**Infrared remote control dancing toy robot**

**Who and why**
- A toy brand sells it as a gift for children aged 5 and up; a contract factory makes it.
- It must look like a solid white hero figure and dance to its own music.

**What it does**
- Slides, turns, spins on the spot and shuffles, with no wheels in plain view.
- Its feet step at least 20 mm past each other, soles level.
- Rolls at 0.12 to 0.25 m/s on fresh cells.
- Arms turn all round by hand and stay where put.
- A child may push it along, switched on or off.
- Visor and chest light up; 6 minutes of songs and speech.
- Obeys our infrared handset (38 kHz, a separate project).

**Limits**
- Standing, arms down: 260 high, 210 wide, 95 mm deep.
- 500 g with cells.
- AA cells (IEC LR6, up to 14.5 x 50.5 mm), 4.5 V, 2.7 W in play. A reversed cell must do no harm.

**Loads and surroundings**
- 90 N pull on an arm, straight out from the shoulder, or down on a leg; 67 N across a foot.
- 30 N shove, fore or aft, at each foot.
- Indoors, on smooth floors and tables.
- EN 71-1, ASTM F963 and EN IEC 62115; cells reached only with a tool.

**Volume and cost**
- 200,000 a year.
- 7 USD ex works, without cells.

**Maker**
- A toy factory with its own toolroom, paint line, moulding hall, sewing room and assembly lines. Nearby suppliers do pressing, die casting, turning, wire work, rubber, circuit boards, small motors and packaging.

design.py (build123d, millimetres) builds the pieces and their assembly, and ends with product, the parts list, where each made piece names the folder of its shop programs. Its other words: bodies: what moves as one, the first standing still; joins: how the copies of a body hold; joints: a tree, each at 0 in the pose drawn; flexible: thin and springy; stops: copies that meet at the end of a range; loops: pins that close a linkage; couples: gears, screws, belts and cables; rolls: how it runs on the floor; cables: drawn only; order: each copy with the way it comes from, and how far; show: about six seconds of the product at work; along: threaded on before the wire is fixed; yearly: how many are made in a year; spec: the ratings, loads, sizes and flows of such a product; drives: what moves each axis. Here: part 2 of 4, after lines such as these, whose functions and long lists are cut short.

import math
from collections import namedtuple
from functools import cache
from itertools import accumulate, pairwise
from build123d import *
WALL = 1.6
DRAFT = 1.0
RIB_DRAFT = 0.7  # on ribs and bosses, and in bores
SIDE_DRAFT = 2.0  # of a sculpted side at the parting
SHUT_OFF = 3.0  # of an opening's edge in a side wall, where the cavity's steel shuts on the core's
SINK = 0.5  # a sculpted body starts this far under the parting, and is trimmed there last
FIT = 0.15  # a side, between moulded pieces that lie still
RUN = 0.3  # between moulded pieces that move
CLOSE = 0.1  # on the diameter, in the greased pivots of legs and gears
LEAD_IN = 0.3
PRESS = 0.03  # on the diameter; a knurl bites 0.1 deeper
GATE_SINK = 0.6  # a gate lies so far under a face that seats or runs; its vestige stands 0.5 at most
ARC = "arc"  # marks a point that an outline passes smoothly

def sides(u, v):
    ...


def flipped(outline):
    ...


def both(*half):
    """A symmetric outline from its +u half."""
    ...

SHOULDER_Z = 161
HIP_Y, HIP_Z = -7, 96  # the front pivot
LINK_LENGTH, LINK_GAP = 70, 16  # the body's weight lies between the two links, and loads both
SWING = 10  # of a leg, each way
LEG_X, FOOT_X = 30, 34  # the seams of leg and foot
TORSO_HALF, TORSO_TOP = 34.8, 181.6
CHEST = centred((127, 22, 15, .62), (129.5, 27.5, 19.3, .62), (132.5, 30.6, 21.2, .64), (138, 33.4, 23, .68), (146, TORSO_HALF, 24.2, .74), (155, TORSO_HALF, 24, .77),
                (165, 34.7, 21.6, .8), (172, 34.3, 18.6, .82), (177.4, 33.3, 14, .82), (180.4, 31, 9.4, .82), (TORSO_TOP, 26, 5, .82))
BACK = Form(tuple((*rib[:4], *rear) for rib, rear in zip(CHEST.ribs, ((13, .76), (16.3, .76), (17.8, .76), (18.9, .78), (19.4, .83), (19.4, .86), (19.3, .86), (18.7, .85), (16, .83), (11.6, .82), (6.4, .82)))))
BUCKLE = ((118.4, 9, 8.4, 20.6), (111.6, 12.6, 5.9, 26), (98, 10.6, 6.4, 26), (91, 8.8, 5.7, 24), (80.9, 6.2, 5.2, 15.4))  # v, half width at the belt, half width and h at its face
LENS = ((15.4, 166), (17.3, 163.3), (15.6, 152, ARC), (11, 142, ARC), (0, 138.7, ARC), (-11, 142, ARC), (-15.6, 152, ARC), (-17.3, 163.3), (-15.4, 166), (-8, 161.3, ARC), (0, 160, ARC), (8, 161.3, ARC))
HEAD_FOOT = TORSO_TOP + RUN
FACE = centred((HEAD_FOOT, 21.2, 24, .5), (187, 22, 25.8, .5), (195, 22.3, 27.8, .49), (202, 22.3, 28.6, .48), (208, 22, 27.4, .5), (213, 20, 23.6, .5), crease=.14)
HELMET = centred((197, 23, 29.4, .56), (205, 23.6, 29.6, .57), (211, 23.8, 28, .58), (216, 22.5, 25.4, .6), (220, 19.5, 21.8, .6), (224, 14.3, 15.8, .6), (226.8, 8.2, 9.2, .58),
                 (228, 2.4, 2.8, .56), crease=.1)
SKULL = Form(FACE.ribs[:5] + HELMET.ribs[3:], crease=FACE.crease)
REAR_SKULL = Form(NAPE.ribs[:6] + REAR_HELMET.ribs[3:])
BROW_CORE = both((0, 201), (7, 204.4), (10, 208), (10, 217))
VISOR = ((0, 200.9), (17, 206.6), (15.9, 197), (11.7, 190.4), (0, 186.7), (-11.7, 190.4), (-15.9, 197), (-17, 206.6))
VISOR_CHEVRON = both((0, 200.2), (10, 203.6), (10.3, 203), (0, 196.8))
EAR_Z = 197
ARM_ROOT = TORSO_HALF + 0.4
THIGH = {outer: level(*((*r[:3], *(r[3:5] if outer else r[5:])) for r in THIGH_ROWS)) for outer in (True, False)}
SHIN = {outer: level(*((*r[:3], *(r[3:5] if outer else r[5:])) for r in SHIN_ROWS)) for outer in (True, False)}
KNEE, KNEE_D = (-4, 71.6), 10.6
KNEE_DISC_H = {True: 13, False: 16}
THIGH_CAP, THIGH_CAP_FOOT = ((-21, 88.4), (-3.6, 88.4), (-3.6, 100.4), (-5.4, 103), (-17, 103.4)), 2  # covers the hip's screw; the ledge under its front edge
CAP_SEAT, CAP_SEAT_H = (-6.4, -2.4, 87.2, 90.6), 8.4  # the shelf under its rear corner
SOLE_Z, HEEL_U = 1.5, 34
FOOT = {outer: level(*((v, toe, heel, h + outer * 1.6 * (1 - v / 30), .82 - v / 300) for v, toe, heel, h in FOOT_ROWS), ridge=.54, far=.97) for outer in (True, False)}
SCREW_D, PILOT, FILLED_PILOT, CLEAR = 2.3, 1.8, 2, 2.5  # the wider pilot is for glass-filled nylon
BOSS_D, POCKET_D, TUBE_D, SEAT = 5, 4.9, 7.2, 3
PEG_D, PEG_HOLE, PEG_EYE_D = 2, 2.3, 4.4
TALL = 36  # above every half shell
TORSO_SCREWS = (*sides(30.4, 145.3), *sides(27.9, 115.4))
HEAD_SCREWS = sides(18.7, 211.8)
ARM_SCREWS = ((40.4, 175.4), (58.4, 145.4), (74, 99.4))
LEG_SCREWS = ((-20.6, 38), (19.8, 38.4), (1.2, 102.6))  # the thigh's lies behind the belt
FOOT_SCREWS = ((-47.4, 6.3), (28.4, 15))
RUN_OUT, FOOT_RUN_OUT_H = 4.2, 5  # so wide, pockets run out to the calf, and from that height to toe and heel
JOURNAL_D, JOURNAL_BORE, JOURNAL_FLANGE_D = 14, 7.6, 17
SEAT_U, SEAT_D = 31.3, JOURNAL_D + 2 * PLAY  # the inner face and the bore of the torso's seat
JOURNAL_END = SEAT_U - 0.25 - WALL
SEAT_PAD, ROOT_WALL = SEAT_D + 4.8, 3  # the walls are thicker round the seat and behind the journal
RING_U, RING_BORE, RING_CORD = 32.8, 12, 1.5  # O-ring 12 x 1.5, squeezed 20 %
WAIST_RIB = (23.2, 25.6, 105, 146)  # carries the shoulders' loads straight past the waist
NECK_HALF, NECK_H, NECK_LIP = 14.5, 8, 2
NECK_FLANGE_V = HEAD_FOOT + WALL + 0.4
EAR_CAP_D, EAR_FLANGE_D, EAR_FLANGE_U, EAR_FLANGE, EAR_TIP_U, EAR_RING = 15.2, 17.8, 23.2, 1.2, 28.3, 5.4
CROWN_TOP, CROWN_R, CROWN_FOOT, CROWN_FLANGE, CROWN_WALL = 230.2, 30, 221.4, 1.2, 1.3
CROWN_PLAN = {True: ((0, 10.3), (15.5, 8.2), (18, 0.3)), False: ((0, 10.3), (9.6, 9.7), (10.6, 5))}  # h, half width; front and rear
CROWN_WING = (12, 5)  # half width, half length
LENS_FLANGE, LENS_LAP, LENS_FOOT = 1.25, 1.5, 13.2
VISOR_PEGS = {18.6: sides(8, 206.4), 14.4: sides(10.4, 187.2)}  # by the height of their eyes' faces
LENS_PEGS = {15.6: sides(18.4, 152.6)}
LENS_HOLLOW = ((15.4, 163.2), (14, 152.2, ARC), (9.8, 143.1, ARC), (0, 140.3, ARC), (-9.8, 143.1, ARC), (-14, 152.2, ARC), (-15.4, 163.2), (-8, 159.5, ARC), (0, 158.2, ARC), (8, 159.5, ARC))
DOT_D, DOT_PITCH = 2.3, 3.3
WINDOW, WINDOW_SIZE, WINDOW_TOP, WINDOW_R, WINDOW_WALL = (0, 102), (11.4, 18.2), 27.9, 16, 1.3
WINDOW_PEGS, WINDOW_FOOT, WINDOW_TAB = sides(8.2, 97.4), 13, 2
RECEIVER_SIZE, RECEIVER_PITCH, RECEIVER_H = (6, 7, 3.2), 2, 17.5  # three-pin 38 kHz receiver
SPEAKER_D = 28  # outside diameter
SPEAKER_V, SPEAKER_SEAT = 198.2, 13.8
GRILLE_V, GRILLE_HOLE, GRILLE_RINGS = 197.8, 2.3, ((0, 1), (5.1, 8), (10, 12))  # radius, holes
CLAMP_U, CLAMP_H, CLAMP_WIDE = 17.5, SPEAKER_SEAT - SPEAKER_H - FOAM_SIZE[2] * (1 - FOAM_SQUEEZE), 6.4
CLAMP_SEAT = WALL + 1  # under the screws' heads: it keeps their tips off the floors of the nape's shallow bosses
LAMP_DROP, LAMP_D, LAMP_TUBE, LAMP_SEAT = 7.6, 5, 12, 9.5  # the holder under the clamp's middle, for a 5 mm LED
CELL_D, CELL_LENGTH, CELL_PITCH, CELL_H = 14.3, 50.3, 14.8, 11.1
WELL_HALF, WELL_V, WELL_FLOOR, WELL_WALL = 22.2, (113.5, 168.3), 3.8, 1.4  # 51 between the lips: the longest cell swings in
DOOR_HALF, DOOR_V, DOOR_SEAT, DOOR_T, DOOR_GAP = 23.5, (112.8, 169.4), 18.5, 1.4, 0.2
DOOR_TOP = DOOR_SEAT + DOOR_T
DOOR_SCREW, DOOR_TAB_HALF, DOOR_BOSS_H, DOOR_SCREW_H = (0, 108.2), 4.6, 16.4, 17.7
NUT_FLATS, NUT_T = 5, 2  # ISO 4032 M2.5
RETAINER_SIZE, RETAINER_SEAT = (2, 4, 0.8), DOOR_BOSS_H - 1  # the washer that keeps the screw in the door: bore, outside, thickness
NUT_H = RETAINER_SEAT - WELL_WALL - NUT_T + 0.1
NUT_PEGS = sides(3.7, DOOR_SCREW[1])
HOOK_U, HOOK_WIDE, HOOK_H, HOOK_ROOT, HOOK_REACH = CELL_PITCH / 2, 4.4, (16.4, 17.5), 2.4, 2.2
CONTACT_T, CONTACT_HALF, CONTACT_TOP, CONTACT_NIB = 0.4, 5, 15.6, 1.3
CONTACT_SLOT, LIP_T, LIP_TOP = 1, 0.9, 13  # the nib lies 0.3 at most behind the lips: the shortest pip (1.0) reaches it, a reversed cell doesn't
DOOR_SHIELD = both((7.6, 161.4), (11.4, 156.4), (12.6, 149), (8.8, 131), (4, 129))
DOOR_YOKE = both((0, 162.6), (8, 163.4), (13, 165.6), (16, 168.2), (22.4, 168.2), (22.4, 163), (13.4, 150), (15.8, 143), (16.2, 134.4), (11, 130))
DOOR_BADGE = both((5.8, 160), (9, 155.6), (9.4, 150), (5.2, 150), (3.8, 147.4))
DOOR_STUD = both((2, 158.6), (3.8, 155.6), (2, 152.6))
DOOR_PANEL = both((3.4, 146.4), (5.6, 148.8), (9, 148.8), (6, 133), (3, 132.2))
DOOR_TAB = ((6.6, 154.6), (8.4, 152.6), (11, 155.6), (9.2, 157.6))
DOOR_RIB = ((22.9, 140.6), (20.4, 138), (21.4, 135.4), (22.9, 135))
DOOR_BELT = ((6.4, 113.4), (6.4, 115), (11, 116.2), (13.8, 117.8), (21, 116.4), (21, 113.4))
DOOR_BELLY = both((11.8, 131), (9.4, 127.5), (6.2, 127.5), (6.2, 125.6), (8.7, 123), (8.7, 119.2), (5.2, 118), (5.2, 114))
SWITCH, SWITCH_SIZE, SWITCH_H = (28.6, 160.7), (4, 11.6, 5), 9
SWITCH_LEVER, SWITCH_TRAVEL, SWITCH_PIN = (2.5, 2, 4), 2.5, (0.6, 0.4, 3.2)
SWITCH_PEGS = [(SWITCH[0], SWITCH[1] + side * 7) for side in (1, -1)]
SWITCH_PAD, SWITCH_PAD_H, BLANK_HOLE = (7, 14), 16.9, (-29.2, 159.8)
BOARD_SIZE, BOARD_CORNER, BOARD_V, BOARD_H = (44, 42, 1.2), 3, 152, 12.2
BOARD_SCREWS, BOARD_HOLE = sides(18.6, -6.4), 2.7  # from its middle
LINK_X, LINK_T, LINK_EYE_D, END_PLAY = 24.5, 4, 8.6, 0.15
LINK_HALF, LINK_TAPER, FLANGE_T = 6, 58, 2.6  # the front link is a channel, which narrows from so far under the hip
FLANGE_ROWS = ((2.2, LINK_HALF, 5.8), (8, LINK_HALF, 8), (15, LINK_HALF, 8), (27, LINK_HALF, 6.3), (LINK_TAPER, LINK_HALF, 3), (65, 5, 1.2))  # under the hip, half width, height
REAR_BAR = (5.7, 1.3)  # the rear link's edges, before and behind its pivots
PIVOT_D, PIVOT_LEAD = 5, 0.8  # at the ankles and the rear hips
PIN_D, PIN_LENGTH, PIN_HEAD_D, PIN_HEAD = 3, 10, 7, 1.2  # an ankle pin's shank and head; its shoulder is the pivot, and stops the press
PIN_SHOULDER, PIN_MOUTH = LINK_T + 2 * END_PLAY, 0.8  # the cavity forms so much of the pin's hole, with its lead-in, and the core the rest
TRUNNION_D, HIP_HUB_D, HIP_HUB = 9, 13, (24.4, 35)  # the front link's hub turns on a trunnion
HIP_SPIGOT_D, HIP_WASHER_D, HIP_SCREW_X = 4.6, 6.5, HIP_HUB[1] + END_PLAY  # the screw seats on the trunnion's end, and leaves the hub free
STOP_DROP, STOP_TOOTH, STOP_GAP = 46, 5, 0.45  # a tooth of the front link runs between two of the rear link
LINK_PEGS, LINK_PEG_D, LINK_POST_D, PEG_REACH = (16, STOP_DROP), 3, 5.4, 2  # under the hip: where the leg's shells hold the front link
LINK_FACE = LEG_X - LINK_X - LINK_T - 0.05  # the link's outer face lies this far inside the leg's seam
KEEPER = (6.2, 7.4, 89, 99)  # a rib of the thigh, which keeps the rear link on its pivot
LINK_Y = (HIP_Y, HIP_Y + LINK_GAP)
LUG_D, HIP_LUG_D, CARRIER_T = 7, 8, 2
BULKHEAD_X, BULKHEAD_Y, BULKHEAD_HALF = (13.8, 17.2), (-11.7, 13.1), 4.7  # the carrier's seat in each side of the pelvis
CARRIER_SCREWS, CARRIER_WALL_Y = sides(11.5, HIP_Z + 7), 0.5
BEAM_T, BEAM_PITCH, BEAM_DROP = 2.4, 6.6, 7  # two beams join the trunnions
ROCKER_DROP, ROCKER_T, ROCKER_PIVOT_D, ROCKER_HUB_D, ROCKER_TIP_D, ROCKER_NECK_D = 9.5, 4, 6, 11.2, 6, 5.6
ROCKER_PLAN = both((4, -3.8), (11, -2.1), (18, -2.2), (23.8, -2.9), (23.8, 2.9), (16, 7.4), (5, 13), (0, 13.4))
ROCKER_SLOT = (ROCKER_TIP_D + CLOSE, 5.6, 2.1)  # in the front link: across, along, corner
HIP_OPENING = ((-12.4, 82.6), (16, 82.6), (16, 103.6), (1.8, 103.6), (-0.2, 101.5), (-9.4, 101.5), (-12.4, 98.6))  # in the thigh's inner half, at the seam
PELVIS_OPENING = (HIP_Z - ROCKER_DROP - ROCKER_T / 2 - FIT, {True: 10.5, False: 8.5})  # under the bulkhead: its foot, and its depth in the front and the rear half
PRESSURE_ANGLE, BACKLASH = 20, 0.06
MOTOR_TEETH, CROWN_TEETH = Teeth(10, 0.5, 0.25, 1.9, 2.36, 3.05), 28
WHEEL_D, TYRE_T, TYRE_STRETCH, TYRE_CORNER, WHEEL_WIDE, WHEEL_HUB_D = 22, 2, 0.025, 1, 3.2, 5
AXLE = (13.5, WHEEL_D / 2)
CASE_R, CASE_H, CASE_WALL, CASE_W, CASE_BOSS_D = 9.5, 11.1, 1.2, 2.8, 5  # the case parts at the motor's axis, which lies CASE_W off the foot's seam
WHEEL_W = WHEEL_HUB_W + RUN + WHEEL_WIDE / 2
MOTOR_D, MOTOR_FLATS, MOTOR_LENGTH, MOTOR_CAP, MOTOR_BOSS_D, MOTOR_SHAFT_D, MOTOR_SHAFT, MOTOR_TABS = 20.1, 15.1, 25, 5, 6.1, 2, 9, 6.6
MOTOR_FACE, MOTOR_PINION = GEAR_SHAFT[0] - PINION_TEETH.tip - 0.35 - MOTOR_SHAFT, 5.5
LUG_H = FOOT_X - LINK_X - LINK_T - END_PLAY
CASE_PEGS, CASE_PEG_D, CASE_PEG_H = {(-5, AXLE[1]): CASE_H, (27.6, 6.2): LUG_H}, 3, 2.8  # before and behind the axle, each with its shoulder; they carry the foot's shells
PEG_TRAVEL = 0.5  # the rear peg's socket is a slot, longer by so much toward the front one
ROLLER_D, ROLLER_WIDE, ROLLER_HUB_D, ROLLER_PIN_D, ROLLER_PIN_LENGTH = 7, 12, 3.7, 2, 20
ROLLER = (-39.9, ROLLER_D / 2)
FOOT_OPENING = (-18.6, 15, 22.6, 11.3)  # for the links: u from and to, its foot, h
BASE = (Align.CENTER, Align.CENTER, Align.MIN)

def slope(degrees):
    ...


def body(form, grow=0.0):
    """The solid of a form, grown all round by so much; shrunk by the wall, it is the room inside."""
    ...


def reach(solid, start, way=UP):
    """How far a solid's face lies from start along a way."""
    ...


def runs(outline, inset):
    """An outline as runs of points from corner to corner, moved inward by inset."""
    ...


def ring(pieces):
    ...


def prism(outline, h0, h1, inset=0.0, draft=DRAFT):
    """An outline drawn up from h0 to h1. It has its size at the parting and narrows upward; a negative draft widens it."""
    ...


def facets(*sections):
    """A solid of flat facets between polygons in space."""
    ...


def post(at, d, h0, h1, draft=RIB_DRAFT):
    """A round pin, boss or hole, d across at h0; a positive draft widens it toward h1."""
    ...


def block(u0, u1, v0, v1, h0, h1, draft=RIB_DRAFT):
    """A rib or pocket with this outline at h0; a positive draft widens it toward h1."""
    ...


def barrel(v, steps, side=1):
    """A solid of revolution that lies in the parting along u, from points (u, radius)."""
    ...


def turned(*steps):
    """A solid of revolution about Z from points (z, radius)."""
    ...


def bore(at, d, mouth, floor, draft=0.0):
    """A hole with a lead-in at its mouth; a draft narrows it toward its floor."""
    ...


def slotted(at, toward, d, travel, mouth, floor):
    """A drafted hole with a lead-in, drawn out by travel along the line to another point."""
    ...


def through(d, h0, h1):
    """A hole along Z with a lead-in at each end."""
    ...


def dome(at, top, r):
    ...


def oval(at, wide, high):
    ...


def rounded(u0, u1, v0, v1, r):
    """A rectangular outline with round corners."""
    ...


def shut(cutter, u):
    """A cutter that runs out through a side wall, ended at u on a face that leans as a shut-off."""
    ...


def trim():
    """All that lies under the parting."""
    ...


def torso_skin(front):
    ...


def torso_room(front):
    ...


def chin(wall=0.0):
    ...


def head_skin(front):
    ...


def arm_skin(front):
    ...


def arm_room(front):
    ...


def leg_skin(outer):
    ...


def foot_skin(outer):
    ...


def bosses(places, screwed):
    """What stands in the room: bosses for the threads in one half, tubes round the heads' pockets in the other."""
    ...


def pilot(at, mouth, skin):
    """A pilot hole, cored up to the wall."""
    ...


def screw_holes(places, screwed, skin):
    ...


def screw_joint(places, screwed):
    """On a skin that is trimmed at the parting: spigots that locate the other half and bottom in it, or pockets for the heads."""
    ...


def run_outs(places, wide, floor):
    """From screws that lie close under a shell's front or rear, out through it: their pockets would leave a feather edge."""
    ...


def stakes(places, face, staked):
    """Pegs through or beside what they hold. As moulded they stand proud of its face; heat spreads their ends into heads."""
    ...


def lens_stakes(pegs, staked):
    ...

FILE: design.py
def shell(outside, inside):
    with BuildPart() as piece:
        add(outside)
        add(inside, mode=Mode.SUBTRACT)
    return piece.part


def mirrored(part, about):
    with BuildPart() as piece:
        add(part)
        mirror(about=about, mode=Mode.REPLACE)
    return piece.part


# ---- Torso

def neck():
    top = NECK_FLANGE_V + WALL
    return [block(-NECK_HALF, NECK_HALF, TORSO_TOP - 3, top - 0.5, -1, NECK_H, -RIB_DRAFT),
            block(-NECK_HALF - NECK_LIP, NECK_HALF + NECK_LIP, NECK_FLANGE_V, top, -1, NECK_H + NECK_LIP, -RIB_DRAFT)]


def torso_ways(front):
    """The neck's passage, the shoulders' seats, and the stepped openings for the hip carrier and the rocker."""
    foot, deep = PELVIS_OPENING
    seat = HIP_Z - BULKHEAD_HALF - FIT, HIP_Z + BULKHEAD_HALF + FIT  # at the opening's floor; it widens toward the parting
    return [block(WALL - NECK_HALF, NECK_HALF - WALL, TORSO_TOP - 5, NECK_FLANGE_V + 3, -0.5, NECK_H - WALL, -SHUT_OFF),
            *(shut(barrel(SHOULDER_Z, ((SEAT_U - 1, SEAT_D / 2), (TORSO_HALF + 2, SEAT_D / 2)), side), side * (TORSO_HALF + 1)) for side in (1, -1)),
            block(-19.2, 19.2, *seat, abs(BULKHEAD_Y[not front]) + RUN, -0.5, SHUT_OFF), block(-19, 19, foot, HIP_Z, deep[front], -0.5, SHUT_OFF)]


def shoulder_pads():
    return [block(*sorted((side * SEAT_U, side * 40)), SHOULDER_Z - SEAT_PAD / 2, SHOULDER_Z + SEAT_PAD / 2, -1, TALL) for side in (1, -1)]


def window_oval(foot, inset=0.0):
    """The buckle window's oval: round ends and straight sides, of its given size at the buckle's face."""
    grow = (BUCKLE[1][3] - foot) * slope(DRAFT) - inset
    with BuildPart() as plug:
        with BuildSketch(Plane.XY.offset(foot)):
            with Locations(WINDOW):
                SlotOverall(WINDOW_SIZE[1] + 2 * grow, WINDOW_SIZE[0] + 2 * grow, rotation=90)
        extrude(amount=TALL - foot, taper=DRAFT)
    return plug.part


def board_bosses():
    return [(u, BOARD_V + v) for u, v in BOARD_SCREWS]


@cache
def torso_front_outside():
    with BuildPart() as outside:
        add(torso_skin(True))
        add(neck())
        add(trim(), mode=Mode.SUBTRACT)
        add(**screw_joint(TORSO_SCREWS, True))
        add([post(at, BOSS_D, 0.5, -CARRIER_WALL_Y, draft=0) for at in CARRIER_SCREWS])
    return outside.part


@cache
def torso_front_inside(staked=True):
    skin = torso_skin(True)
    with BuildPart() as inside:
        add(torso_room(True))
        add([prism(LENS, 12, TALL, draft=RIB_DRAFT), window_oval(12, -FIT)])
        add(shoulder_pads() + bosses(TORSO_SCREWS, True), mode=Mode.SUBTRACT)
        add([block(*sorted(side * u for u in WAIST_RIB[:2]), *WAIST_RIB[2:], -1, TALL) for side in (1, -1)], mode=Mode.SUBTRACT)
        add(torso_ways(True))
        add([post(at, BOSS_D + 0.1, -1, TALL) for at in CARRIER_SCREWS] + [post(at, BOSS_D, BOARD_H, TALL) for at in board_bosses()], mode=Mode.SUBTRACT)
        add([post(at, 3.4, WINDOW_FOOT + WINDOW_TAB, TALL + 1) for at in WINDOW_PEGS], mode=Mode.SUBTRACT)
        add(lens_stakes(LENS_PEGS, staked) + stakes(WINDOW_PEGS, WINDOW_FOOT, staked), mode=Mode.SUBTRACT)
        add(trim(), mode=Mode.SUBTRACT)
        add(screw_holes(TORSO_SCREWS, True, skin) + [pilot(at, -CARRIER_WALL_Y, skin) for at in CARRIER_SCREWS] + [pilot(at, BOARD_H, skin) for at in board_bosses()])
    return inside.part


def make_torso_front():
    return shell(torso_front_outside(), torso_front_inside())


def door_outline(gap=0.0):
    """The door, with the tab for its screw."""
    half, tab, (u, v) = DOOR_HALF + gap, DOOR_TAB_HALF + gap, DOOR_SCREW
    with BuildSketch() as outline:
        with Locations((0, sum(DOOR_V) / 2)):
            RectangleRounded(2 * half, DOOR_V[1] - DOOR_V[0] + 2 * gap, 1.2 + gap)
        with Locations((u, v + 4)):
            SlotCenterToCenter(8, 2 * tab, rotation=90)
    return outline.sketch


def contact_lips():
    """At each end of the well, lips hold one long and one short contact plate against the wall."""
    out = []
    for end, way in zip(WELL_V, (1, -1)):
        lip, stem = sorted((end + way * CONTACT_SLOT, end + way * (CONTACT_SLOT + LIP_T))), sorted((end - way, end + way * (CONTACT_SLOT + 0.5)))
        edge, middle = CELL_PITCH + CONTACT_HALF, -way * CELL_PITCH / 2
        between = CELL_PITCH / 2 - CONTACT_HALF - FIT
        spans = [(middle - between - 1.3, middle + between + 1.3, *lip), (middle - between, middle + between, *stem)]
        for side in (1, -1):
            spans += [(*sorted((side * (edge - 1.2), side * (WELL_HALF + 1))), *lip), (*sorted((side * (edge + FIT), side * (WELL_HALF + 1))), *stem)]
        out += [block(*span, LIP_TOP, WELL_FLOOR - 0.5) for span in spans]
    return out


@cache
def torso_rear_outside():
    (u, v), high = SWITCH, SWITCH_SIZE[2]
    frame = lambda grow, h: [(x, y, h) for x, y in both((DOOR_HALF + grow - 1, DOOR_V[1] + grow), (DOOR_HALF + grow, DOOR_V[1] + grow - 1), (DOOR_HALF + grow, DOOR_V[0] - grow))]
    with BuildPart() as well:
        add(block(-WELL_HALF, WELL_HALF, *WELL_V, WELL_FLOOR, TALL))
        add(contact_lips(), mode=Mode.SUBTRACT)
        add([block(side * CELL_PITCH / 2 - 0.5, side * CELL_PITCH / 2 + 0.5, WELL_V[0] + 8, WELL_V[1] - 8, WELL_FLOOR + 3.6, WELL_FLOOR - 0.5) for side in (1, -1)], mode=Mode.SUBTRACT)
        add([block(-way * CELL_PITCH - 1.8, -way * CELL_PITCH + 1.8, *sorted((end + way * 0.05, end + way * 1.1)), WELL_FLOOR - WELL_WALL - 0.5, WELL_FLOOR + 0.5, 0) for end, way in zip(WELL_V, (1, -1))])
        extrude(door_outline(DOOR_GAP).moved(Pos(Z=DOOR_SEAT)), 4, taper=-DRAFT)
        add([block(side * HOOK_U - HOOK_WIDE / 2 - RUN, side * HOOK_U + HOOK_WIDE / 2 + RUN, WELL_V[1] - 1, DOOR_V[1] + 0.15, HOOK_H[0] - 0.5, DOOR_SEAT + 1, 0) for side in (1, -1)])
        add([post(DOOR_SCREW, 8.2, DOOR_BOSS_H, DOOR_SEAT + 1), post(DOOR_SCREW, RETAINER_SIZE[1] + RUN, RETAINER_SEAT, DOOR_SEAT)])
        add(prism(rounded(-5.2, 5.2, 97.6, DOOR_SCREW[1] + 2, 5), DOOR_SEAT + 1, TALL, draft=0))  # scoop for a fingernail
    with BuildPart() as outside:
        add(torso_skin(False))
        add(neck())
        add(facets(frame(2.3, -1), frame(1.8, DOOR_TOP - 0.7), frame(1.1, DOOR_TOP)))
        add([prism(oval((side * (u + 0.3), v - 1), *SWITCH_PAD), 9, SWITCH_PAD_H, inset=-1.6, draft=6) for side in (1, -1)])
        add(trim(), mode=Mode.SUBTRACT)
        add(well.part, mode=Mode.SUBTRACT)
        add(**screw_joint(TORSO_SCREWS, False))
        half, slot = (SWITCH_LEVER[1] + 1) / 2, (SWITCH_LEVER[0] + SWITCH_TRAVEL + 1) / 2
        add([block(u - half, u + half, v - slot, v + slot, SWITCH_H + high - 0.5, TALL), post(BLANK_HOLE, 4.6, SWITCH_PAD_H - 3.4, TALL)], mode=Mode.SUBTRACT)
    return outside.part

@cache
def torso_rear_inside(staked=True):
    (u, v), (wide, long, high) = SWITCH, SWITCH_SIZE
    room, floor = FIT / 2, WELL_FLOOR - WELL_WALL
    with BuildPart() as inside:
        add(torso_room(False))
        add(shoulder_pads(), mode=Mode.SUBTRACT)
        add([block(-WELL_HALF - WELL_WALL, WELL_HALF + WELL_WALL, WELL_V[0] - WELL_WALL, WELL_V[1] + WELL_WALL, floor, TALL), block(-30, 30, 116.5, 129.6, floor, TALL)], mode=Mode.SUBTRACT)
        add(bosses(TORSO_SCREWS, False), mode=Mode.SUBTRACT)
        add([block(u - wide / 2 - 1.2, 34, v - long / 2 - 2.6, v + long / 2 + 2.6, SWITCH_H, TALL), post(BLANK_HOLE, 7, SWITCH_PAD_H - 4.8, TALL)], mode=Mode.SUBTRACT)
        add([post(DOOR_SCREW, 9.6, NUT_H, TALL), post(DOOR_SCREW, 10.8, DOOR_BOSS_H - WELL_WALL, TALL), block(-3, 3, DOOR_SCREW[1] + 3.4, WELL_V[0], NUT_H + 0.5, TALL)], mode=Mode.SUBTRACT)
        add(block(-6.6, 6.6, 96.2, DOOR_SCREW[1], DOOR_SEAT - WELL_WALL, TALL), mode=Mode.SUBTRACT)
        add(torso_ways(False))
        add(block(u - wide / 2 - room, u + wide / 2 + room, v - long / 2 - room, v + long / 2 + room, SWITCH_H + high, SWITCH_H - 2))
        add([block(side * HOOK_U - HOOK_WIDE / 2 - 0.6, side * HOOK_U + HOOK_WIDE / 2 + 0.6, DOOR_V[1] - 0.15, DOOR_V[1] + HOOK_REACH + 0.8, 1, HOOK_H[1] + 0.1, -RIB_DRAFT) for side in (1, -1)])
        with BuildSketch(Plane.XY.offset(NUT_H - 0.5)):
            with Locations(DOOR_SCREW):
                RegularPolygon(NUT_FLATS / 2 + room, 6, major_radius=False, rotation=30)
        extrude(amount=NUT_T + 0.5)
        add(stakes(SWITCH_PEGS, SWITCH_H, staked) + stakes(NUT_PEGS, NUT_H, staked), mode=Mode.SUBTRACT)
        add(trim(), mode=Mode.SUBTRACT)
        add(screw_holes(TORSO_SCREWS, False, None) + [post(DOOR_SCREW, 2.9, NUT_H, RETAINER_SEAT + 0.5, draft=0)])
    return inside.part


def make_torso_rear():
    return shell(torso_rear_outside(), torso_rear_inside())


def relief(outline, h0, h1, bevel):
    return facets(*([(*tuple(run[0])[:2], h) for run in runs(outline, inset)] for h, inset in ((h0, 0), (h1, bevel))))


@cache
def door_outside():
    with BuildPart() as door:
        extrude(door_outline().moved(Pos(Z=DOOR_SEAT)), DOOR_T)
        add(relief(DOOR_BELLY, DOOR_TOP - 0.1, DOOR_TOP + 0.4, 0.3))
        add([relief(outline, DOOR_TOP - 0.1, DOOR_TOP + 0.6, 0.4) for half in (DOOR_RIB, DOOR_BELT) for outline in (half, flipped(half))])
        add(relief(DOOR_YOKE, DOOR_TOP - 0.1, DOOR_TOP + 0.9, 0.8))
        add(relief(DOOR_SHIELD, DOOR_TOP - 0.1, DOOR_TOP + 2.6, 1.4))
        add([relief(outline, DOOR_TOP + 2.5, DOOR_TOP + 3.1, 0.3) for outline in (DOOR_BADGE, DOOR_PANEL)])
        add([relief(outline, DOOR_TOP + 0.8, DOOR_TOP + 3.5, 0.4) for outline in (DOOR_TAB, flipped(DOOR_TAB))])
        add(relief(DOOR_STUD, DOOR_TOP + 3, DOOR_TOP + 3.6, 0.3))
        add(post(DOOR_SCREW, 7.8, DOOR_SEAT + 0.5, DOOR_BOSS_H, draft=-DRAFT))
        add(post(DOOR_SCREW, 5.4, DOOR_SCREW_H, TALL), mode=Mode.SUBTRACT)
        for side in (1, -1):
            span = side * HOOK_U - HOOK_WIDE / 2, side * HOOK_U + HOOK_WIDE / 2
            add([block(*span, DOOR_V[1] - HOOK_ROOT, DOOR_V[1], HOOK_H[0], DOOR_SEAT + 0.5, 0), block(*span, DOOR_V[1] - 1, DOOR_V[1] + HOOK_REACH, *HOOK_H, 0)])
    return door.part


@cache
def door_inside():
    with BuildPart() as inside:
        add(relief(DOOR_SHIELD, DOOR_SEAT, DOOR_TOP + 1.2, 2.6) & prism(DOOR_SHIELD, DOOR_SEAT, TALL, inset=1.2))
        add(post(DOOR_SCREW, 2.7, DOOR_BOSS_H - 0.5, DOOR_SCREW_H + 0.5, draft=0))
    return inside.part


def make_battery_door():
    return shell(door_outside(), door_inside())


# ---- Head

def crown_notch(front):
    plan = ((-1, CROWN_PLAN[front][0][1]), *CROWN_PLAN[front][1:])
    return facets(*([(side * (half + FIT), v, h + FIT) for side, v in ((1, CROWN_FOOT - 0.1), (1, 233 - h / 20), (-1, 233 - h / 20), (-1, CROWN_FOOT - 0.1))] for h, half in plan))


def crown_shelves():
    """Two shelves a side take the crown window's wings."""
    spans = ((CROWN_FOOT - 1.4, CROWN_FOOT - FIT), (CROWN_FOOT + CROWN_FLANGE + FIT + 0.1, CROWN_TOP))
    return [block(*sorted((side * 9, side * 24)), *span, -1, TALL) for side in (1, -1) for span in spans]


def ear_seat(side):
    groove_r, start, end = EAR_FLANGE_D / 2 + FIT, EAR_FLANGE_U - FIT, EAR_FLANGE_U + EAR_FLANGE + FIT
    steps = (14, 10.8), (start - 1.5, 10.6), (start - 1.3, 6.3), (start - 0.1, 6.3), (start, groove_r), (end, groove_r), (end + 0.1, EAR_CAP_D / 2 + FIT), (EAR_TIP_U + 1, EAR_CAP_D / 2 + FIT)
    return shut(barrel(EAR_Z, steps, side), side * EAR_TIP_U)


def neck_notch():
    half = NECK_HALF + FIT - NECK_H * slope(RIB_DRAFT)  # it fits the neck at its corners, and widens toward the parting
    return block(-half, half, HEAD_FOOT - 6, NECK_FLANGE_V + 1, NECK_H + FIT, -1, SHUT_OFF)


@cache
def head_outside(front):
    with BuildPart() as outside:
        add(head_skin(front))
        add(trim(), mode=Mode.SUBTRACT)
        add(**screw_joint(HEAD_SCREWS, front))
        if not front:
            holes = [(r * math.sin(2 * math.pi * k / count), GRILLE_V + r * math.cos(2 * math.pi * k / count)) for r, count in GRILLE_RINGS for k in range(count)]
            add([post(at, GRILLE_HOLE, SPEAKER_SEAT + 1, 26) for at in holes], mode=Mode.SUBTRACT)
    return outside.part


@cache
def head_front_inside(staked=True):
    with BuildPart() as inside:
        add(body(SKULL, -WALL))
        add(chin(WALL))
        add(body(HELMET, -WALL + 0.4) & prism(BROW_CORE, 10, TALL, draft=8))
        add([ear_seat(1), ear_seat(-1), prism(VISOR, 11, TALL, draft=RIB_DRAFT)])
        add(crown_shelves() + bosses(HEAD_SCREWS, True) + lens_stakes(VISOR_PEGS, staked), mode=Mode.SUBTRACT)
        add([crown_notch(True), neck_notch()])
        add(body(CHEST, 1.0) & block(-NECK_HALF, NECK_HALF, 171, 190, -1, TALL, -SHUT_OFF))  # the chin hangs over the collar
        add(trim(), mode=Mode.SUBTRACT)
        add(screw_holes(HEAD_SCREWS, True, head_skin(True)))
    return inside.part


def make_head_front():
    return shell(head_outside(True), head_front_inside())


@cache
def head_rear_inside():
    middle, clamp = (0, SPEAKER_V), sides(CLAMP_U, SPEAKER_V)
    with BuildPart() as seat:
        add(post(middle, SPEAKER_D + 2.6, SPEAKER_SEAT - 1.8, TALL, SIDE_DRAFT))
        add([post(middle, SPEAKER_D + 2 * FIT, SPEAKER_SEAT, 0, SIDE_DRAFT), post(middle, SPEAKER_D - 3.4, SPEAKER_SEAT - 1, TALL + 1, -SIDE_DRAFT)], mode=Mode.SUBTRACT)
    with BuildPart() as inside:
        add(body(REAR_SKULL, -WALL))
        add([ear_seat(1), ear_seat(-1)])
        add(block(-25, 25, HEAD_FOOT + 0.1, HEAD_FOOT + WALL, -1, TALL), mode=Mode.SUBTRACT)  # floor
        add([seat.part, *crown_shelves(), *bosses(HEAD_SCREWS, False)], mode=Mode.SUBTRACT)
        add([post(at, BOSS_D, CLAMP_H, TALL, DRAFT) for at in clamp], mode=Mode.SUBTRACT)
        add([crown_notch(False), neck_notch()])
        add(body(BACK, 0.25) & block(-22.4, 22.4, 175, HEAD_FOOT, -SINK, TALL, -SHUT_OFF))  # the nape sits on the back
        add(trim(), mode=Mode.SUBTRACT)
        add(screw_holes(HEAD_SCREWS, False, None) + [pilot(at, CLAMP_H, head_skin(False)) for at in clamp])
    return inside.part


def make_head_rear():
    return shell(head_outside(False), head_rear_inside())


def dots(outline, inner, margin):
    """The diffuser's studs on a lens' inner face."""
    rim = ring(runs(outline, 0))
    within, top = Face(rim), max(p[1] for p in outline)
    spots = [Vector(i * DOT_PITCH, top - j * DOT_PITCH + abs(i) * 0.5) for i in range(-5, 6) for j in range(10)]
    return [post(tuple(p)[:2], DOT_D, reach(inner, p) - 0.7, TALL, draft=0) for p in spots if within.is_inside(p) and rim.distance_to(p) > margin]


def lens_outside(outline, face, behind, pegs):
    """A plug that fills its window, on a flange that lies behind the wall."""
    with BuildPart() as flange:
        add(prism(outline, LENS_FOOT, TALL, inset=-LENS_LAP, draft=RIB_DRAFT))
        split(bisect_by=Plane((0, min(p[1] for p in outline) - 0.5, LENS_FOOT), z_dir=(0, 1, -slope(DRAFT))))
        add([post(at, PEG_EYE_D + 0.7, LENS_FOOT, TALL, -RIB_DRAFT) for places in pegs.values() for at in places])
        add(body(behind, -WALL - 0.1), mode=Mode.INTERSECT)
    with BuildPart() as outside:
        add(face & prism(outline, LENS_FOOT, TALL, inset=FIT, draft=RIB_DRAFT))
        add(flange.part)
    return outside.part


def lens_inside(behind, pegs, studs, hollow):
    eyes = [(at, face) for face, places in pegs.items() for at in places]
    with BuildPart() as inside:
        add(body(behind, -WALL - 0.1 - LENS_FLANGE))
        add(hollow)
        add(studs + [post(at, PEG_EYE_D, face, TALL) for at, face in eyes], mode=Mode.SUBTRACT)
        add([post(at, PEG_HOLE + 0.1, face - 1, 28, -RIB_DRAFT) & body(behind, -WALL) for at, face in eyes])
    return inside.part


@cache
def visor_halves():
    studs = dots(VISOR, body(SKULL, -WALL - 0.1 - LENS_FLANGE), 1.4)
    face = body(FACE, -0.4) + (body(FACE) & prism(VISOR_CHEVRON, 20, 31, inset=-0.4, draft=RIB_DRAFT))
    return lens_outside(VISOR, face, SKULL, VISOR_PEGS), lens_inside(SKULL, VISOR_PEGS, studs, [block(-16, 16, 182, VISOR[4][1] + 1, LENS_FOOT - 1, min(VISOR_PEGS), 0)])


def make_visor():
    return shell(*visor_halves())


@cache
def chest_lens_halves():
    hollow = body(CHEST) & prism(LENS_HOLLOW, LENS_FOOT, TALL, inset=-0.6, draft=2)
    return lens_outside(LENS, body(CHEST, WALL), CHEST, LENS_PEGS), lens_inside(CHEST, LENS_PEGS, dots(LENS_HOLLOW, body(CHEST), 2.1), hollow)


def make_chest_lens():
    return shell(*chest_lens_halves())


@cache
def buckle_window_halves():
    crown = (0, WINDOW[1] + 1)
    with BuildPart() as outside:
        add(window_oval(WINDOW_FOOT) & dome(crown, WINDOW_TOP, WINDOW_R))
        with BuildSketch(Plane.XY.offset(WINDOW_FOOT)):
            with Locations((0, WINDOW_PEGS[0][1])):
                SlotCenterToCenter(2 * WINDOW_PEGS[0][0], PEG_EYE_D)
        extrude(amount=WINDOW_TAB)
    with BuildPart() as inside:
        add(window_oval(WINDOW_FOOT, WINDOW_WALL) & dome(crown, WINDOW_TOP - WINDOW_WALL, WINDOW_R - WINDOW_WALL).fuse(post(crown, 24, WINDOW_FOOT - 1, 19, draft=0)))
        for side in (1, -1):  # cheeks and stops for the receiver
            add(block(*sorted((side * (RECEIVER_SIZE[0] / 2 + 0.05), side * 7)), WINDOW[1] - 1, WINDOW[1] + 1, RECEIVER_H, TALL), mode=Mode.SUBTRACT)
            add(block(-0.6, 0.6, *sorted((WINDOW[1] + side * 2.6, WINDOW[1] + side * 10)), RECEIVER_H + RECEIVER_SIZE[2], TALL), mode=Mode.SUBTRACT)
        add([post(at, PEG_HOLE, WINDOW_FOOT - 0.5, WINDOW_FOOT + WINDOW_TAB + 0.5, draft=0) for at in WINDOW_PEGS])
    return outside.part, inside.part


def make_buckle_window():
    return shell(*buckle_window_halves())


@cache
def crown_window_halves():
    """In the robot's frame, from the window's foot."""
    plan = both(*((half, -h) for h, half in CROWN_PLAN[True][::-1]), *((half, h) for h, half in CROWN_PLAN[False][1:]))
    top = CROWN_TOP - CROWN_FOOT
    with BuildPart() as outside:
        add(prism(plan, 0, top + 1) & dome((0, 0), top, CROWN_R))
        Box(2 * CROWN_WING[0], 2 * CROWN_WING[1], CROWN_FLANGE, align=BASE)
    plan = both((0, -CROWN_PLAN[True][2][0]), *((half, -h) for h, half in CROWN_PLAN[True][1::-1]), (CROWN_PLAN[False][1][1], CROWN_PLAN[False][1][0]))
    with BuildPart() as inside:
        add(prism(plan, 0, top, inset=CROWN_WALL) & dome((0, 0), top - CROWN_WALL, CROWN_R - CROWN_WALL))
        fillet(inside.edges() - inside.faces().sort_by(Axis.Z)[0].edges(), CROWN_WALL / 2)
    return outside.part, inside.part


def make_crown_window():
    return shell(*crown_window_halves())


@cache
def ear_cap_halves():
    r, tip = EAR_CAP_D / 2, EAR_TIP_U - EAR_FLANGE_U
    ring_ = ((tip - 0.8, EAR_RING + 0.35), (tip - 1.1, EAR_RING + 0.2), (tip - 1.1, EAR_RING - 0.2), (tip - 0.6, EAR_RING - 0.4))
    outside = turned((0, EAR_FLANGE_D / 2), (EAR_FLANGE, EAR_FLANGE_D / 2), (EAR_FLANGE, r), (tip - 1.5, r - 0.05), (tip - 1.2, r - 0.6), *ring_, (tip - 0.15, EAR_RING / 2, ARC), (tip, 0.3))
    flat = Plane.YZ.offset(EAR_FLANGE_D / 2 - GATE_SINK)  # on the flange, for the gate
    return outside.split(flat, Keep.BOTTOM), turned((0, r - 1.4), (tip - 2.4, r - 1.5), (tip - 1.6, r / 2 - 0.4, ARC), (tip - 1.4, 0.3))


def make_ear_cap():
    return shell(*ear_cap_halves())


@cache
def speaker_clamp_halves():
    """From the face that bears on the speaker, with the holder for the head's LED."""
    lamp = (0, -LAMP_DROP)
    with BuildPart() as outside:
        with BuildSketch():
            SlotCenterToCenter(2 * CLAMP_U, CLAMP_WIDE)
            with Locations((0, -LAMP_DROP / 2)):
                Rectangle(CLAMP_WIDE, LAMP_DROP)
        extrude(amount=WALL)
        add(post(lamp, LAMP_D + 3.8, 0, LAMP_TUBE, draft=-DRAFT))
        add(block(3 - CLAMP_U + 1, CLAMP_U - 4, -0.6, 0.6, WALL - 0.5, WALL + 2.4, 0))
        add([post(at, BOSS_D, CLAMP_SEAT, WALL - 0.5) for at in sides(CLAMP_U, 0)])
    with BuildPart() as inside:
        add(post(lamp, LAMP_D + 1.4, 0, LAMP_SEAT, draft=-DRAFT))
        add([post(lamp, LAMP_D + FIT, 1, LAMP_TUBE + 0.5, draft=0), *(post(at, CLEAR, 0, CLAMP_SEAT + 0.5, draft=0) for at in sides(CLAMP_U, 0))])
    return outside.part, inside.part


def make_speaker_clamp():
    return shell(*speaker_clamp_halves())


# ---- Arms

@cache
def arm_outside(front):
    r, bed, flange = JOURNAL_D / 2, RING_CORD * 0.63, JOURNAL_END + WALL
    journal = ((JOURNAL_END, 1), (JOURNAL_END + 0.15, JOURNAL_FLANGE_D / 2), (flange - 0.05, JOURNAL_FLANGE_D / 2), (flange, r), (RING_U - bed - 0.03, r), (RING_U - bed, RING_BORE / 2),
               (RING_U + bed, RING_BORE / 2), (RING_U + bed + 0.03, r), (ARM_ROOT + 1, r))
    with BuildPart() as outside:
        add(arm_skin(front))
        add(barrel(SHOULDER_Z, journal))
        add(trim(), mode=Mode.SUBTRACT)
        add(**screw_joint(ARM_SCREWS, front))
    return outside.part


@cache
def arm_inside(front):
    with BuildPart() as inside:
        add(arm_room(front))
        add(block(ARM_ROOT, ARM_ROOT + ROOT_WALL, SHOULDER_Z - 22, SHOULDER_Z + 22, -1, TALL), mode=Mode.SUBTRACT)
        add(barrel(SHOULDER_Z, ((SEAT_U - 0.4, JOURNAL_BORE / 2), (ARM_ROOT + 4, JOURNAL_BORE / 2))))
        add(bosses(ARM_SCREWS, front), mode=Mode.SUBTRACT)
        add(trim(), mode=Mode.SUBTRACT)
        add(screw_holes(ARM_SCREWS, front, arm_skin(front)))
    return inside.part


@cache
def make_left_arm_front():
    return shell(arm_outside(True), arm_inside(True))


@cache
def make_right_arm_rear():
    return shell(arm_outside(False), arm_inside(False))


def make_right_arm_front():
    return mirrored(make_left_arm_front(), Plane.YZ)


def make_left_arm_rear():
    return mirrored(make_right_arm_rear(), Plane.YZ)


# ---- Legs

def link_pegs():
    return [(HIP_Y, HIP_Z - drop) for drop in LINK_PEGS]


@cache
def leg_outside(outer):
    with BuildPart() as outside:
        add(leg_skin(outer))
        add(trim(), mode=Mode.SUBTRACT)
        if outer:
            u0, u1, v0, v1 = CAP_SEAT
            add(prism(THIGH_CAP, THIGH_CAP_FOOT, TALL, draft=-RIB_DRAFT) - block(u0 - 0.5, u1, v0, v1 + 0.5, CAP_SEAT_H, 0), mode=Mode.SUBTRACT)
            add(block(*KEEPER, RUN - LINK_FACE, 0.5))
        else:
            add(run_outs([max(LEG_SCREWS)], RUN_OUT, SEAT), mode=Mode.SUBTRACT)
        add(**screw_joint(LEG_SCREWS, outer))
        add([post(at, LINK_POST_D, -LINK_FACE, 0.5) if outer else post(at, LINK_PEG_D, -PEG_REACH, 0.5) for at in link_pegs()])
    return outside.part


@cache
def leg_inside(outer):
    with BuildPart() as inside:
        add([body(THIGH[outer], -WALL), body(SHIN[outer], -WALL)])
        add(post(KNEE, KNEE_D - 3.4, 5, KNEE_DISC_H[outer] - 2.4, draft=-2))
        add(block(-17.6, -12, 65.6, 75.4, -1, 4.6, -3))  # cores the knee pad
        add(block(-20, -14, 54, 66, -1, 2.4, -3))
        if outer:
            add(bosses(LEG_SCREWS, True) + [post(at, LINK_POST_D, -LINK_FACE, TALL) for at in link_pegs()], mode=Mode.SUBTRACT)
            add([block(*KEEPER, RUN - LINK_FACE, TALL), block(*CAP_SEAT, CAP_SEAT_H - 1.2, TALL)], mode=Mode.SUBTRACT)
        else:
            add(prism(HIP_OPENING, -1, 13, draft=SHUT_OFF))
            add(bosses(LEG_SCREWS, False) + [post(at, LINK_PEG_D, -PEG_REACH, TALL) for at in link_pegs()], mode=Mode.SUBTRACT)
            add([post(at, LINK_PEG_D + WALL, LEG_X - LINK_X + 0.05, TALL) for at in link_pegs()], mode=Mode.SUBTRACT)
        add(trim(), mode=Mode.SUBTRACT)
        add(screw_holes(LEG_SCREWS, outer, leg_skin(outer)))
        if outer:
            add([bore(at, LINK_PEG_D + RUN, -LINK_FACE, reach(leg_skin(outer), Vector(*at)) - 2 * WALL, RIB_DRAFT) for at in link_pegs()])
    return inside.part


@cache
def make_left_leg_outer():
    return shell(leg_outside(True), leg_inside(True))


@cache
def make_right_leg_inner():
    return shell(leg_outside(False), leg_inside(False))


def make_right_leg_outer():
    return mirrored(make_left_leg_outer(), Plane.YZ)


def make_left_leg_inner():
    return mirrored(make_right_leg_inner(), Plane.YZ)


@cache
def thigh_cap_halves():
    """A piece of the thigh's wall. It is glued on the ledge at its front and, by a lug, on the shelf at its rear corner."""
    u, v = THIGH_CAP[1]
    with BuildPart() as outside:
        add(body(THIGH[True]) & prism(THIGH_CAP, THIGH_CAP_FOOT, TALL, inset=FIT, draft=RIB_DRAFT))
    with BuildPart() as inside:
        add(body(THIGH[True], -WALL))
        split(bisect_by=Plane.XY.offset(THIGH_CAP_FOOT))
        add(block(CAP_SEAT[0] + RUN, u + 1, v - 1, CAP_SEAT[3] - RUN, CAP_SEAT_H, TALL), mode=Mode.SUBTRACT)
    return outside.part, inside.part


@cache
def make_left_thigh_cap():
    return shell(*thigh_cap_halves())


def make_right_thigh_cap():
    return mirrored(make_left_thigh_cap(), Plane.YZ)


# ---- Feet

@cache
def foot_outside(outer):
    with BuildPart() as outside:
        add(foot_skin(outer))
        add(trim(), mode=Mode.SUBTRACT)
        add(**screw_joint(FOOT_SCREWS, outer))
        if not outer:
            add(run_outs(FOOT_SCREWS, RUN_OUT, FOOT_RUN_OUT_H), mode=Mode.SUBTRACT)
    return outside.part


@cache
def foot_inside(outer):
    nose, sole, chord = MOTOR_FACE - MOTOR_LENGTH - CASE_WALL - RUN, (SOLE_Z - 1, SOLE_Z + 2.6), 8.8
    (front, tail), socket = CASE_PEGS, CASE_PEG_D + 2.4
    tail_u, tail_v = tail
    with BuildPart() as inside:
        add(body(FOOT[outer], -WALL))
        fillet(inside.faces().sort_by(Axis.Y)[0].edges().sort_by(Axis.Z)[1:], WALL / 2)  # where the sole meets the side
        add(bosses(FOOT_SCREWS, outer) + [post(ROLLER, ROLLER_PIN_D + 2.2, ROLLER_WIDE / 2 + RUN, TALL)], mode=Mode.SUBTRACT)
        add([post(at, socket + PEG_TRAVEL * (at == tail), face + CLOSE / 2, TALL) for at, face in CASE_PEGS.items()], mode=Mode.SUBTRACT)
        add(block(FOOT_SCREWS[0][0] - 1.8, FOOT_SCREWS[0][0] + 1.8, SOLE_Z, FOOT_SCREWS[0][1], -1, TALL), mode=Mode.SUBTRACT)  # ties the toe's boss to the sole
        add(block(tail_u - 1.8, tail_u + 1.8, SOLE_Z, tail_v, LUG_H + 0.5, TALL), mode=Mode.SUBTRACT)  # and the heel's socket
        if not outer:
            add(run_outs(FOOT_SCREWS, TUBE_D - 0.5, -1), mode=Mode.SUBTRACT)
        add(block(*FOOT_OPENING[:3], 31, -1, FOOT_OPENING[3], -SHUT_OFF))
        for u0, u1, h in ((ROLLER[0] - ROLLER_D / 2 - FIT, nose + 1, ROLLER_WIDE / 2 + RUN - 0.05), (nose, AXLE[0], CASE_H + RUN), (AXLE[0] - chord, AXLE[0] + chord, WHEEL_W + WHEEL_WIDE / 2 + 1)):
            add(block(u0, u1, *sole, h, -1, SHUT_OFF))  # the sole is open for the roller, the gear case and the wheel
        add(trim(), mode=Mode.SUBTRACT)
        add(screw_holes(FOOT_SCREWS, outer, foot_skin(outer)))
        for at, face in CASE_PEGS.items():  # behind each peg, its socket is cored up to the wall
            depth = face + CLOSE / 2, reach(foot_skin(outer), Vector(*at)) - WALL - 1
            add(slotted(at, front, CASE_PEG_D + FIT, PEG_TRAVEL, *depth) if at == tail else bore(at, CASE_PEG_D + FIT, *depth, RIB_DRAFT))
        add(bore(ROLLER, ROLLER_PIN_D + FIT, ROLLER_WIDE / 2 + RUN, ROLLER_PIN_LENGTH / 2 + RUN, RIB_DRAFT))
    return inside.part


@cache
def make_left_foot_outer():
    return shell(foot_outside(True), foot_inside(True))


@cache
def make_right_foot_inner():
    return shell(foot_outside(False), foot_inside(False))


def make_right_foot_outer():
    return mirrored(make_left_foot_outer(), Plane.YZ)


def make_left_foot_inner():
    return mirrored(make_right_foot_inner(), Plane.YZ)


# ---- Hips and links

def link_bar(outline, teeth):
    """A link's outline with the hip's eye at the origin and the ankle's at -y, and its teeth as (x from, x to, y of the middle)."""
    with BuildSketch() as bar:
        Polygon(*outline, align=None)
        with Locations((0, 0), (0, -LINK_LENGTH)):
            Circle(LINK_EYE_D / 2)
        for x0, x1, y in teeth:
            with Locations(((x0 + x1) / 2, y)):
                RectangleRounded(x1 - x0, STOP_TOOTH, 0.4)
    return bar.sketch


def hub_bore():
    """In the front link's frame."""
    mouth, top = (x - LINK_X for x in HIP_HUB)
    return bore((0, 0), TRUNNION_D + CLOSE, mouth, top - WALL, RIB_DRAFT)


def rocker_slot():
    """In the front link's frame, with a funnel toward the rocker."""
    wide, long, corner = ROCKER_SLOT
    with BuildPart() as slot:
        for z, grow in ((0, 0.5), (0.8, 0), (LINK_T, 0)):
            with BuildSketch(Plane.XY.offset(z)), Locations((0, -ROCKER_DROP)):
                RectangleRounded(wide + 2 * grow, long + grow / 2, corner)
        loft(ruled=True)
    return slot.part

def make_front_link():
    """A channel from a long hub to the ankle's eye. It has a tooth on each edge, and so serves both legs."""
    (mouth, top), tooth = (x - LINK_X for x in HIP_HUB), LINK_GAP - REAR_BAR[0] - STOP_GAP
    outline = both((LINK_EYE_D / 2 - 0.1, -LINK_LENGTH), *((half, -drop) for drop, half, _ in FLANGE_ROWS[:-3:-1]), (LINK_HALF, 0))
    with BuildPart() as link:
        extrude(link_bar(outline, [(-tooth, tooth, -STOP_DROP)]), LINK_T)
        add([post((0, 0), HIP_HUB_D, LINK_T / 2, end, -RIB_DRAFT) for end in (mouth, top)])
        for side in (1, -1):
            add(facets(*([(side * x, -drop, z) for x, z in ((half - FLANGE_T, LINK_T), (half, LINK_T), (half - lean, LINK_T + h), (half - FLANGE_T + lean, LINK_T + h))]
                         for drop, half, h in FLANGE_ROWS for lean in [h * slope(RIB_DRAFT)])))
        add([rocker_slot(), hub_bore(), through(HIP_SPIGOT_D + RUN, top - WALL - 0.4, top + 0.4)], mode=Mode.SUBTRACT)
        with Locations((0, -LINK_LENGTH)):
            add(through(PIVOT_D + CLOSE, 0, LINK_T), mode=Mode.SUBTRACT)
        with Locations(*((0, -drop) for drop in LINK_PEGS)):
            add(through(LINK_PEG_D + RUN, 0, LINK_T), mode=Mode.SUBTRACT)
    return link.part


def make_rear_link():
    """As the leg swings, this link slides along the front one until one of its two teeth meets the front link's."""
    (front, rear), eye, run = REAR_BAR, LINK_EYE_D / 2 - 0.5, 8
    tooth, apart = LINK_GAP - LINK_HALF - STOP_GAP, STOP_TOOTH + LINK_GAP * math.sin(math.radians(SWING))
    end = ((rear, -run), (eye, -1.8), (-eye, 1.8), (-front, -run))
    with BuildPart() as link:
        extrude(link_bar(end + tuple((x, -LINK_LENGTH - y) for x, y in end[::-1]), [(-tooth, 0, side * apart - STOP_DROP) for side in (1, -1)]), LINK_T)
        with Locations((0, 0), (0, -LINK_LENGTH)):
            add(through(PIVOT_D + CLOSE, 0, LINK_T), mode=Mode.SUBTRACT)
    return link.part


def link_pin_steps():
    """(z, radius), from under the head."""
    r, tip, head = PIN_D / 2, -PIN_SHOULDER - PIN_LENGTH, PIN_HEAD_D / 2
    return ((tip, r - 0.4), (tip + 0.4, r), (-PIN_SHOULDER, r), (-PIN_SHOULDER, PIVOT_D / 2 - 0.2), (0.2 - PIN_SHOULDER, PIVOT_D / 2), (0, PIVOT_D / 2),
            (0, head), (PIN_HEAD - 0.3, head), (PIN_HEAD, head - 0.3))


def make_link_pin():
    with BuildPart() as pin:
        add(turned(*link_pin_steps()))
    return pin.part


def carrier_holes():
    """What the side cores form: the hollows of the trunnions and the rear pivots, and the screws' holes from the rear."""
    r, floor = FILLED_PILOT / 2, BULKHEAD_X[0] + 1.6
    pilot = ((floor, r - 0.15), (HIP_SCREW_X - LEAD_IN, r + 0.04), (HIP_SCREW_X, r + LEAD_IN), (45, r + LEAD_IN))
    pins = [[barrel(y, steps, side) for y, steps in zip(LINK_Y, (pilot, ((floor, r - 0.2), (45, r + 0.2))))] for side in (1, -1)]
    screws = [Solid.make_cylinder(CLEAR / 2, 30, Plane((x, CARRIER_WALL_Y - 0.5, z - HIP_Z), z_dir=(0, 1, 0))) for x, z in CARRIER_SCREWS]
    return (*pins, screws)


def beam(y, thick, rows):
    """An upright rib of the carrier along x, from level rows (z, x from, x to); it is thickest at the parting."""
    edge = rows[-1][0]
    lean = abs(edge) * slope(RIB_DRAFT)
    with BuildPart() as rib:
        with BuildSketch(Plane.YZ):
            Polygon((y - thick / 2, 0), (y + thick / 2, 0), (y + thick / 2 - lean, edge), (y - thick / 2 + lean, edge), align=None)
        extrude(amount=LINK_X, both=True)
        with BuildSketch(Plane.XZ):
            Polygon(*((x1, z) for z, _, x1 in rows), *((x0, z) for z, x0, _ in rows[::-1]), align=None)
        extrude(amount=LINK_GAP, both=True, mode=Mode.INTERSECT)
    return rib.part


def plate_roots(carrier, x0, x1):
    """The inside corners on both faces of the carrier's plate, so far from its middle."""
    faces = [face for face in carrier.faces().filter_by(Plane.XY) if math.isclose(abs(face.center().Z), CARRIER_T / 2)]
    return [edge for face in faces for edge in face.edges() if x0 <= abs(edge.center().X) < x1 and edge.is_interior]


def make_hip_carrier():
    """In the robot's frame, from the hips' height. A bulkhead fills each of the pelvis' openings; the rocker and the motor's leads pass under it."""
    (x0, x1), (y0, y1), pivot, r, spigot = BULKHEAD_X, BULKHEAD_Y, (0, HIP_Y), TRUNNION_D / 2, HIP_SPIGOT_D / 2
    end, face, shoulder = HIP_HUB[1] - WALL - END_PLAY, LINK_X - END_PLAY, END_PLAY + ROCKER_T / 2 - ROCKER_DROP
    trunnion = ((x0 + 1, r), (HIP_HUB[0], r), (end - 0.5, r - (end - 0.5 - HIP_HUB[0]) * slope(RIB_DRAFT)), (end, r - 0.6), (end, spigot), (HIP_SCREW_X - 0.2, spigot), (HIP_SCREW_X, spigot - 0.2))
    lug = ((x0 + 1, HIP_LUG_D / 2), (face, HIP_LUG_D / 2), (face, PIVOT_D / 2), (LINK_X + LINK_T - PIVOT_LEAD, PIVOT_D / 2), (LINK_X + LINK_T, PIVOT_D / 2 - PIVOT_LEAD * 0.6))
    wall_y, foot, out = CARRIER_WALL_Y + CARRIER_T / 2, shoulder - END_PLAY - ROCKER_T, x0 + 0.6
    skirt = ((0, -out, out), (0.2 - BULKHEAD_HALF, 0.1 - out, out - 0.1), (-BEAM_DROP, 4 - out, out - 4))
    with BuildPart() as carrier:
        with BuildSketch():
            with Locations((0, HIP_Y + LINK_GAP / 2)):
                Rectangle(2 * (HIP_HUB[0] - RUN), LINK_GAP)
            with Locations((0, (y0 + y1) / 2)):
                Rectangle(2 * x0 + 1, y1 - y0 - 0.6)
        extrude(amount=CARRIER_T / 2, both=True)
        for side in (1, -1):
            add([block(*sorted((side * x0, side * x1)), y0, y1, 0, z, -RIB_DRAFT) for z in (BULKHEAD_HALF, -BULKHEAD_HALF)])
            add([barrel(y, steps, side) for y, steps in zip(LINK_Y, (trunnion, lug))])
        for y in (HIP_Y - BEAM_PITCH / 2, HIP_Y + BEAM_PITCH / 2):  # above the plate they leave the middle to the receiver's leads
            add(beam(y, BEAM_T, skirt))
            add([beam(y, BEAM_T, [(z, *sorted((side * x, side * (out - z / 40)))) for z, x in ((0, 3), (4, 10))]) for side in (1, -1)])
        add(block(-14.9, 14.9, CARRIER_WALL_Y + 0.06, CARRIER_WALL_Y + CARRIER_T - 0.06, CARRIER_SCREWS[0][1] - HIP_Z + 3.4, 0.5))
        add(beam(wall_y, CARRIER_T + 0.1, skirt))
        for span in ((0, x0 + 1), (x0 + 1, LINK_X)):  # between the bulkheads, and outside them
            fillet(plate_roots(carrier, *span), CARRIER_T / 2)
        add(block(-0.9, 0.9, HIP_Y + 2, wall_y, 0.2 - BEAM_DROP, -0.5))
        add([post(pivot, ROCKER_PIVOT_D + 2, shoulder, -0.5), turned((foot, ROCKER_PIVOT_D / 2 - LEAD_IN), (foot + LEAD_IN, ROCKER_PIVOT_D / 2), (-1, ROCKER_PIVOT_D / 2)).moved(Pos(*pivot))])
        add(post(pivot, 2.2, foot, 0, -RIB_DRAFT), mode=Mode.SUBTRACT)
        add([hole for holes in carrier_holes() for hole in holes], mode=Mode.SUBTRACT)
    return carrier.part


def make_rocker():
    """Its barrel-shaped tips lie in the front links' slots, so that the legs swing oppositely and the body stays over the feet. The slots keep it on its post."""
    tip, neck = LINK_X + LINK_T / 2, ROCKER_NECK_D / 2
    with BuildPart() as rocker:
        with BuildSketch():
            Polygon(*ROCKER_PLAN, align=None)
            Circle(ROCKER_HUB_D / 2)
        extrude(amount=ROCKER_T / 2, both=True)
        add([barrel(0, ((tip - 4, neck - 0.2), (tip - 2, neck), (tip, ROCKER_TIP_D / 2, ARC), (tip + 1.5, neck + 0.1), (tip + 2.3, neck - 0.6)), side) for side in (1, -1)])
        Box(2 * LEG_X, 2 * LINK_GAP, ROCKER_T, mode=Mode.INTERSECT)
        add(through(ROCKER_PIVOT_D + CLOSE, -ROCKER_T / 2, ROCKER_T / 2), mode=Mode.SUBTRACT)
    return rocker.part


# ---- Foot drive. Its pieces lie in the foot's frame: u = y, v = z, and w along x from the seam

def gear(teeth, phase=0.0):
    """An involute wheel's outline; phase is the first tooth's place, in pitches."""
    pitch_r, angle = teeth.module * teeth.count / 2, math.radians(PRESSURE_ANGLE)
    involute = lambda r: math.tan(a := math.acos(min(pitch_r * math.cos(angle) / r, 1))) - a
    half = lambda r: (teeth.module * (math.pi / 2 + 2 * teeth.shift * math.tan(angle)) - BACKLASH) / (2 * pitch_r) + involute(pitch_r) - involute(r)
    flank = teeth.form, (teeth.form + teeth.tip) / 2, teeth.tip
    spot = lambda k, r, side: Vector(r, 0).rotate(Axis.Z, math.degrees(2 * math.pi * (k + phase) / teeth.count + side * half(r)))
    edges = []
    for k in range(teeth.count):
        edges += [Edge.make_three_point_arc(*(spot(k, r, -1) for r in flank)), Edge.make_line(spot(k, teeth.tip, -1), spot(k, teeth.tip, 1)),
                  Edge.make_three_point_arc(*(spot(k, r, 1) for r in flank[::-1])), Edge.make_three_point_arc(spot(k, teeth.form, 1), spot(k + 0.5, teeth.root, 0), spot(k + 1, teeth.form, -1))]
    return Face(Wire(edges))


def make_motor_pinion():
    """It is pressed on until it is flush with the shaft's end."""
    with BuildPart() as wheel:
        extrude(gear(MOTOR_TEETH), MOTOR_PINION)
        add(bore((0, 0), MOTOR_SHAFT_D - PRESS, 0, MOTOR_PINION), mode=Mode.SUBTRACT)
    return wheel.part
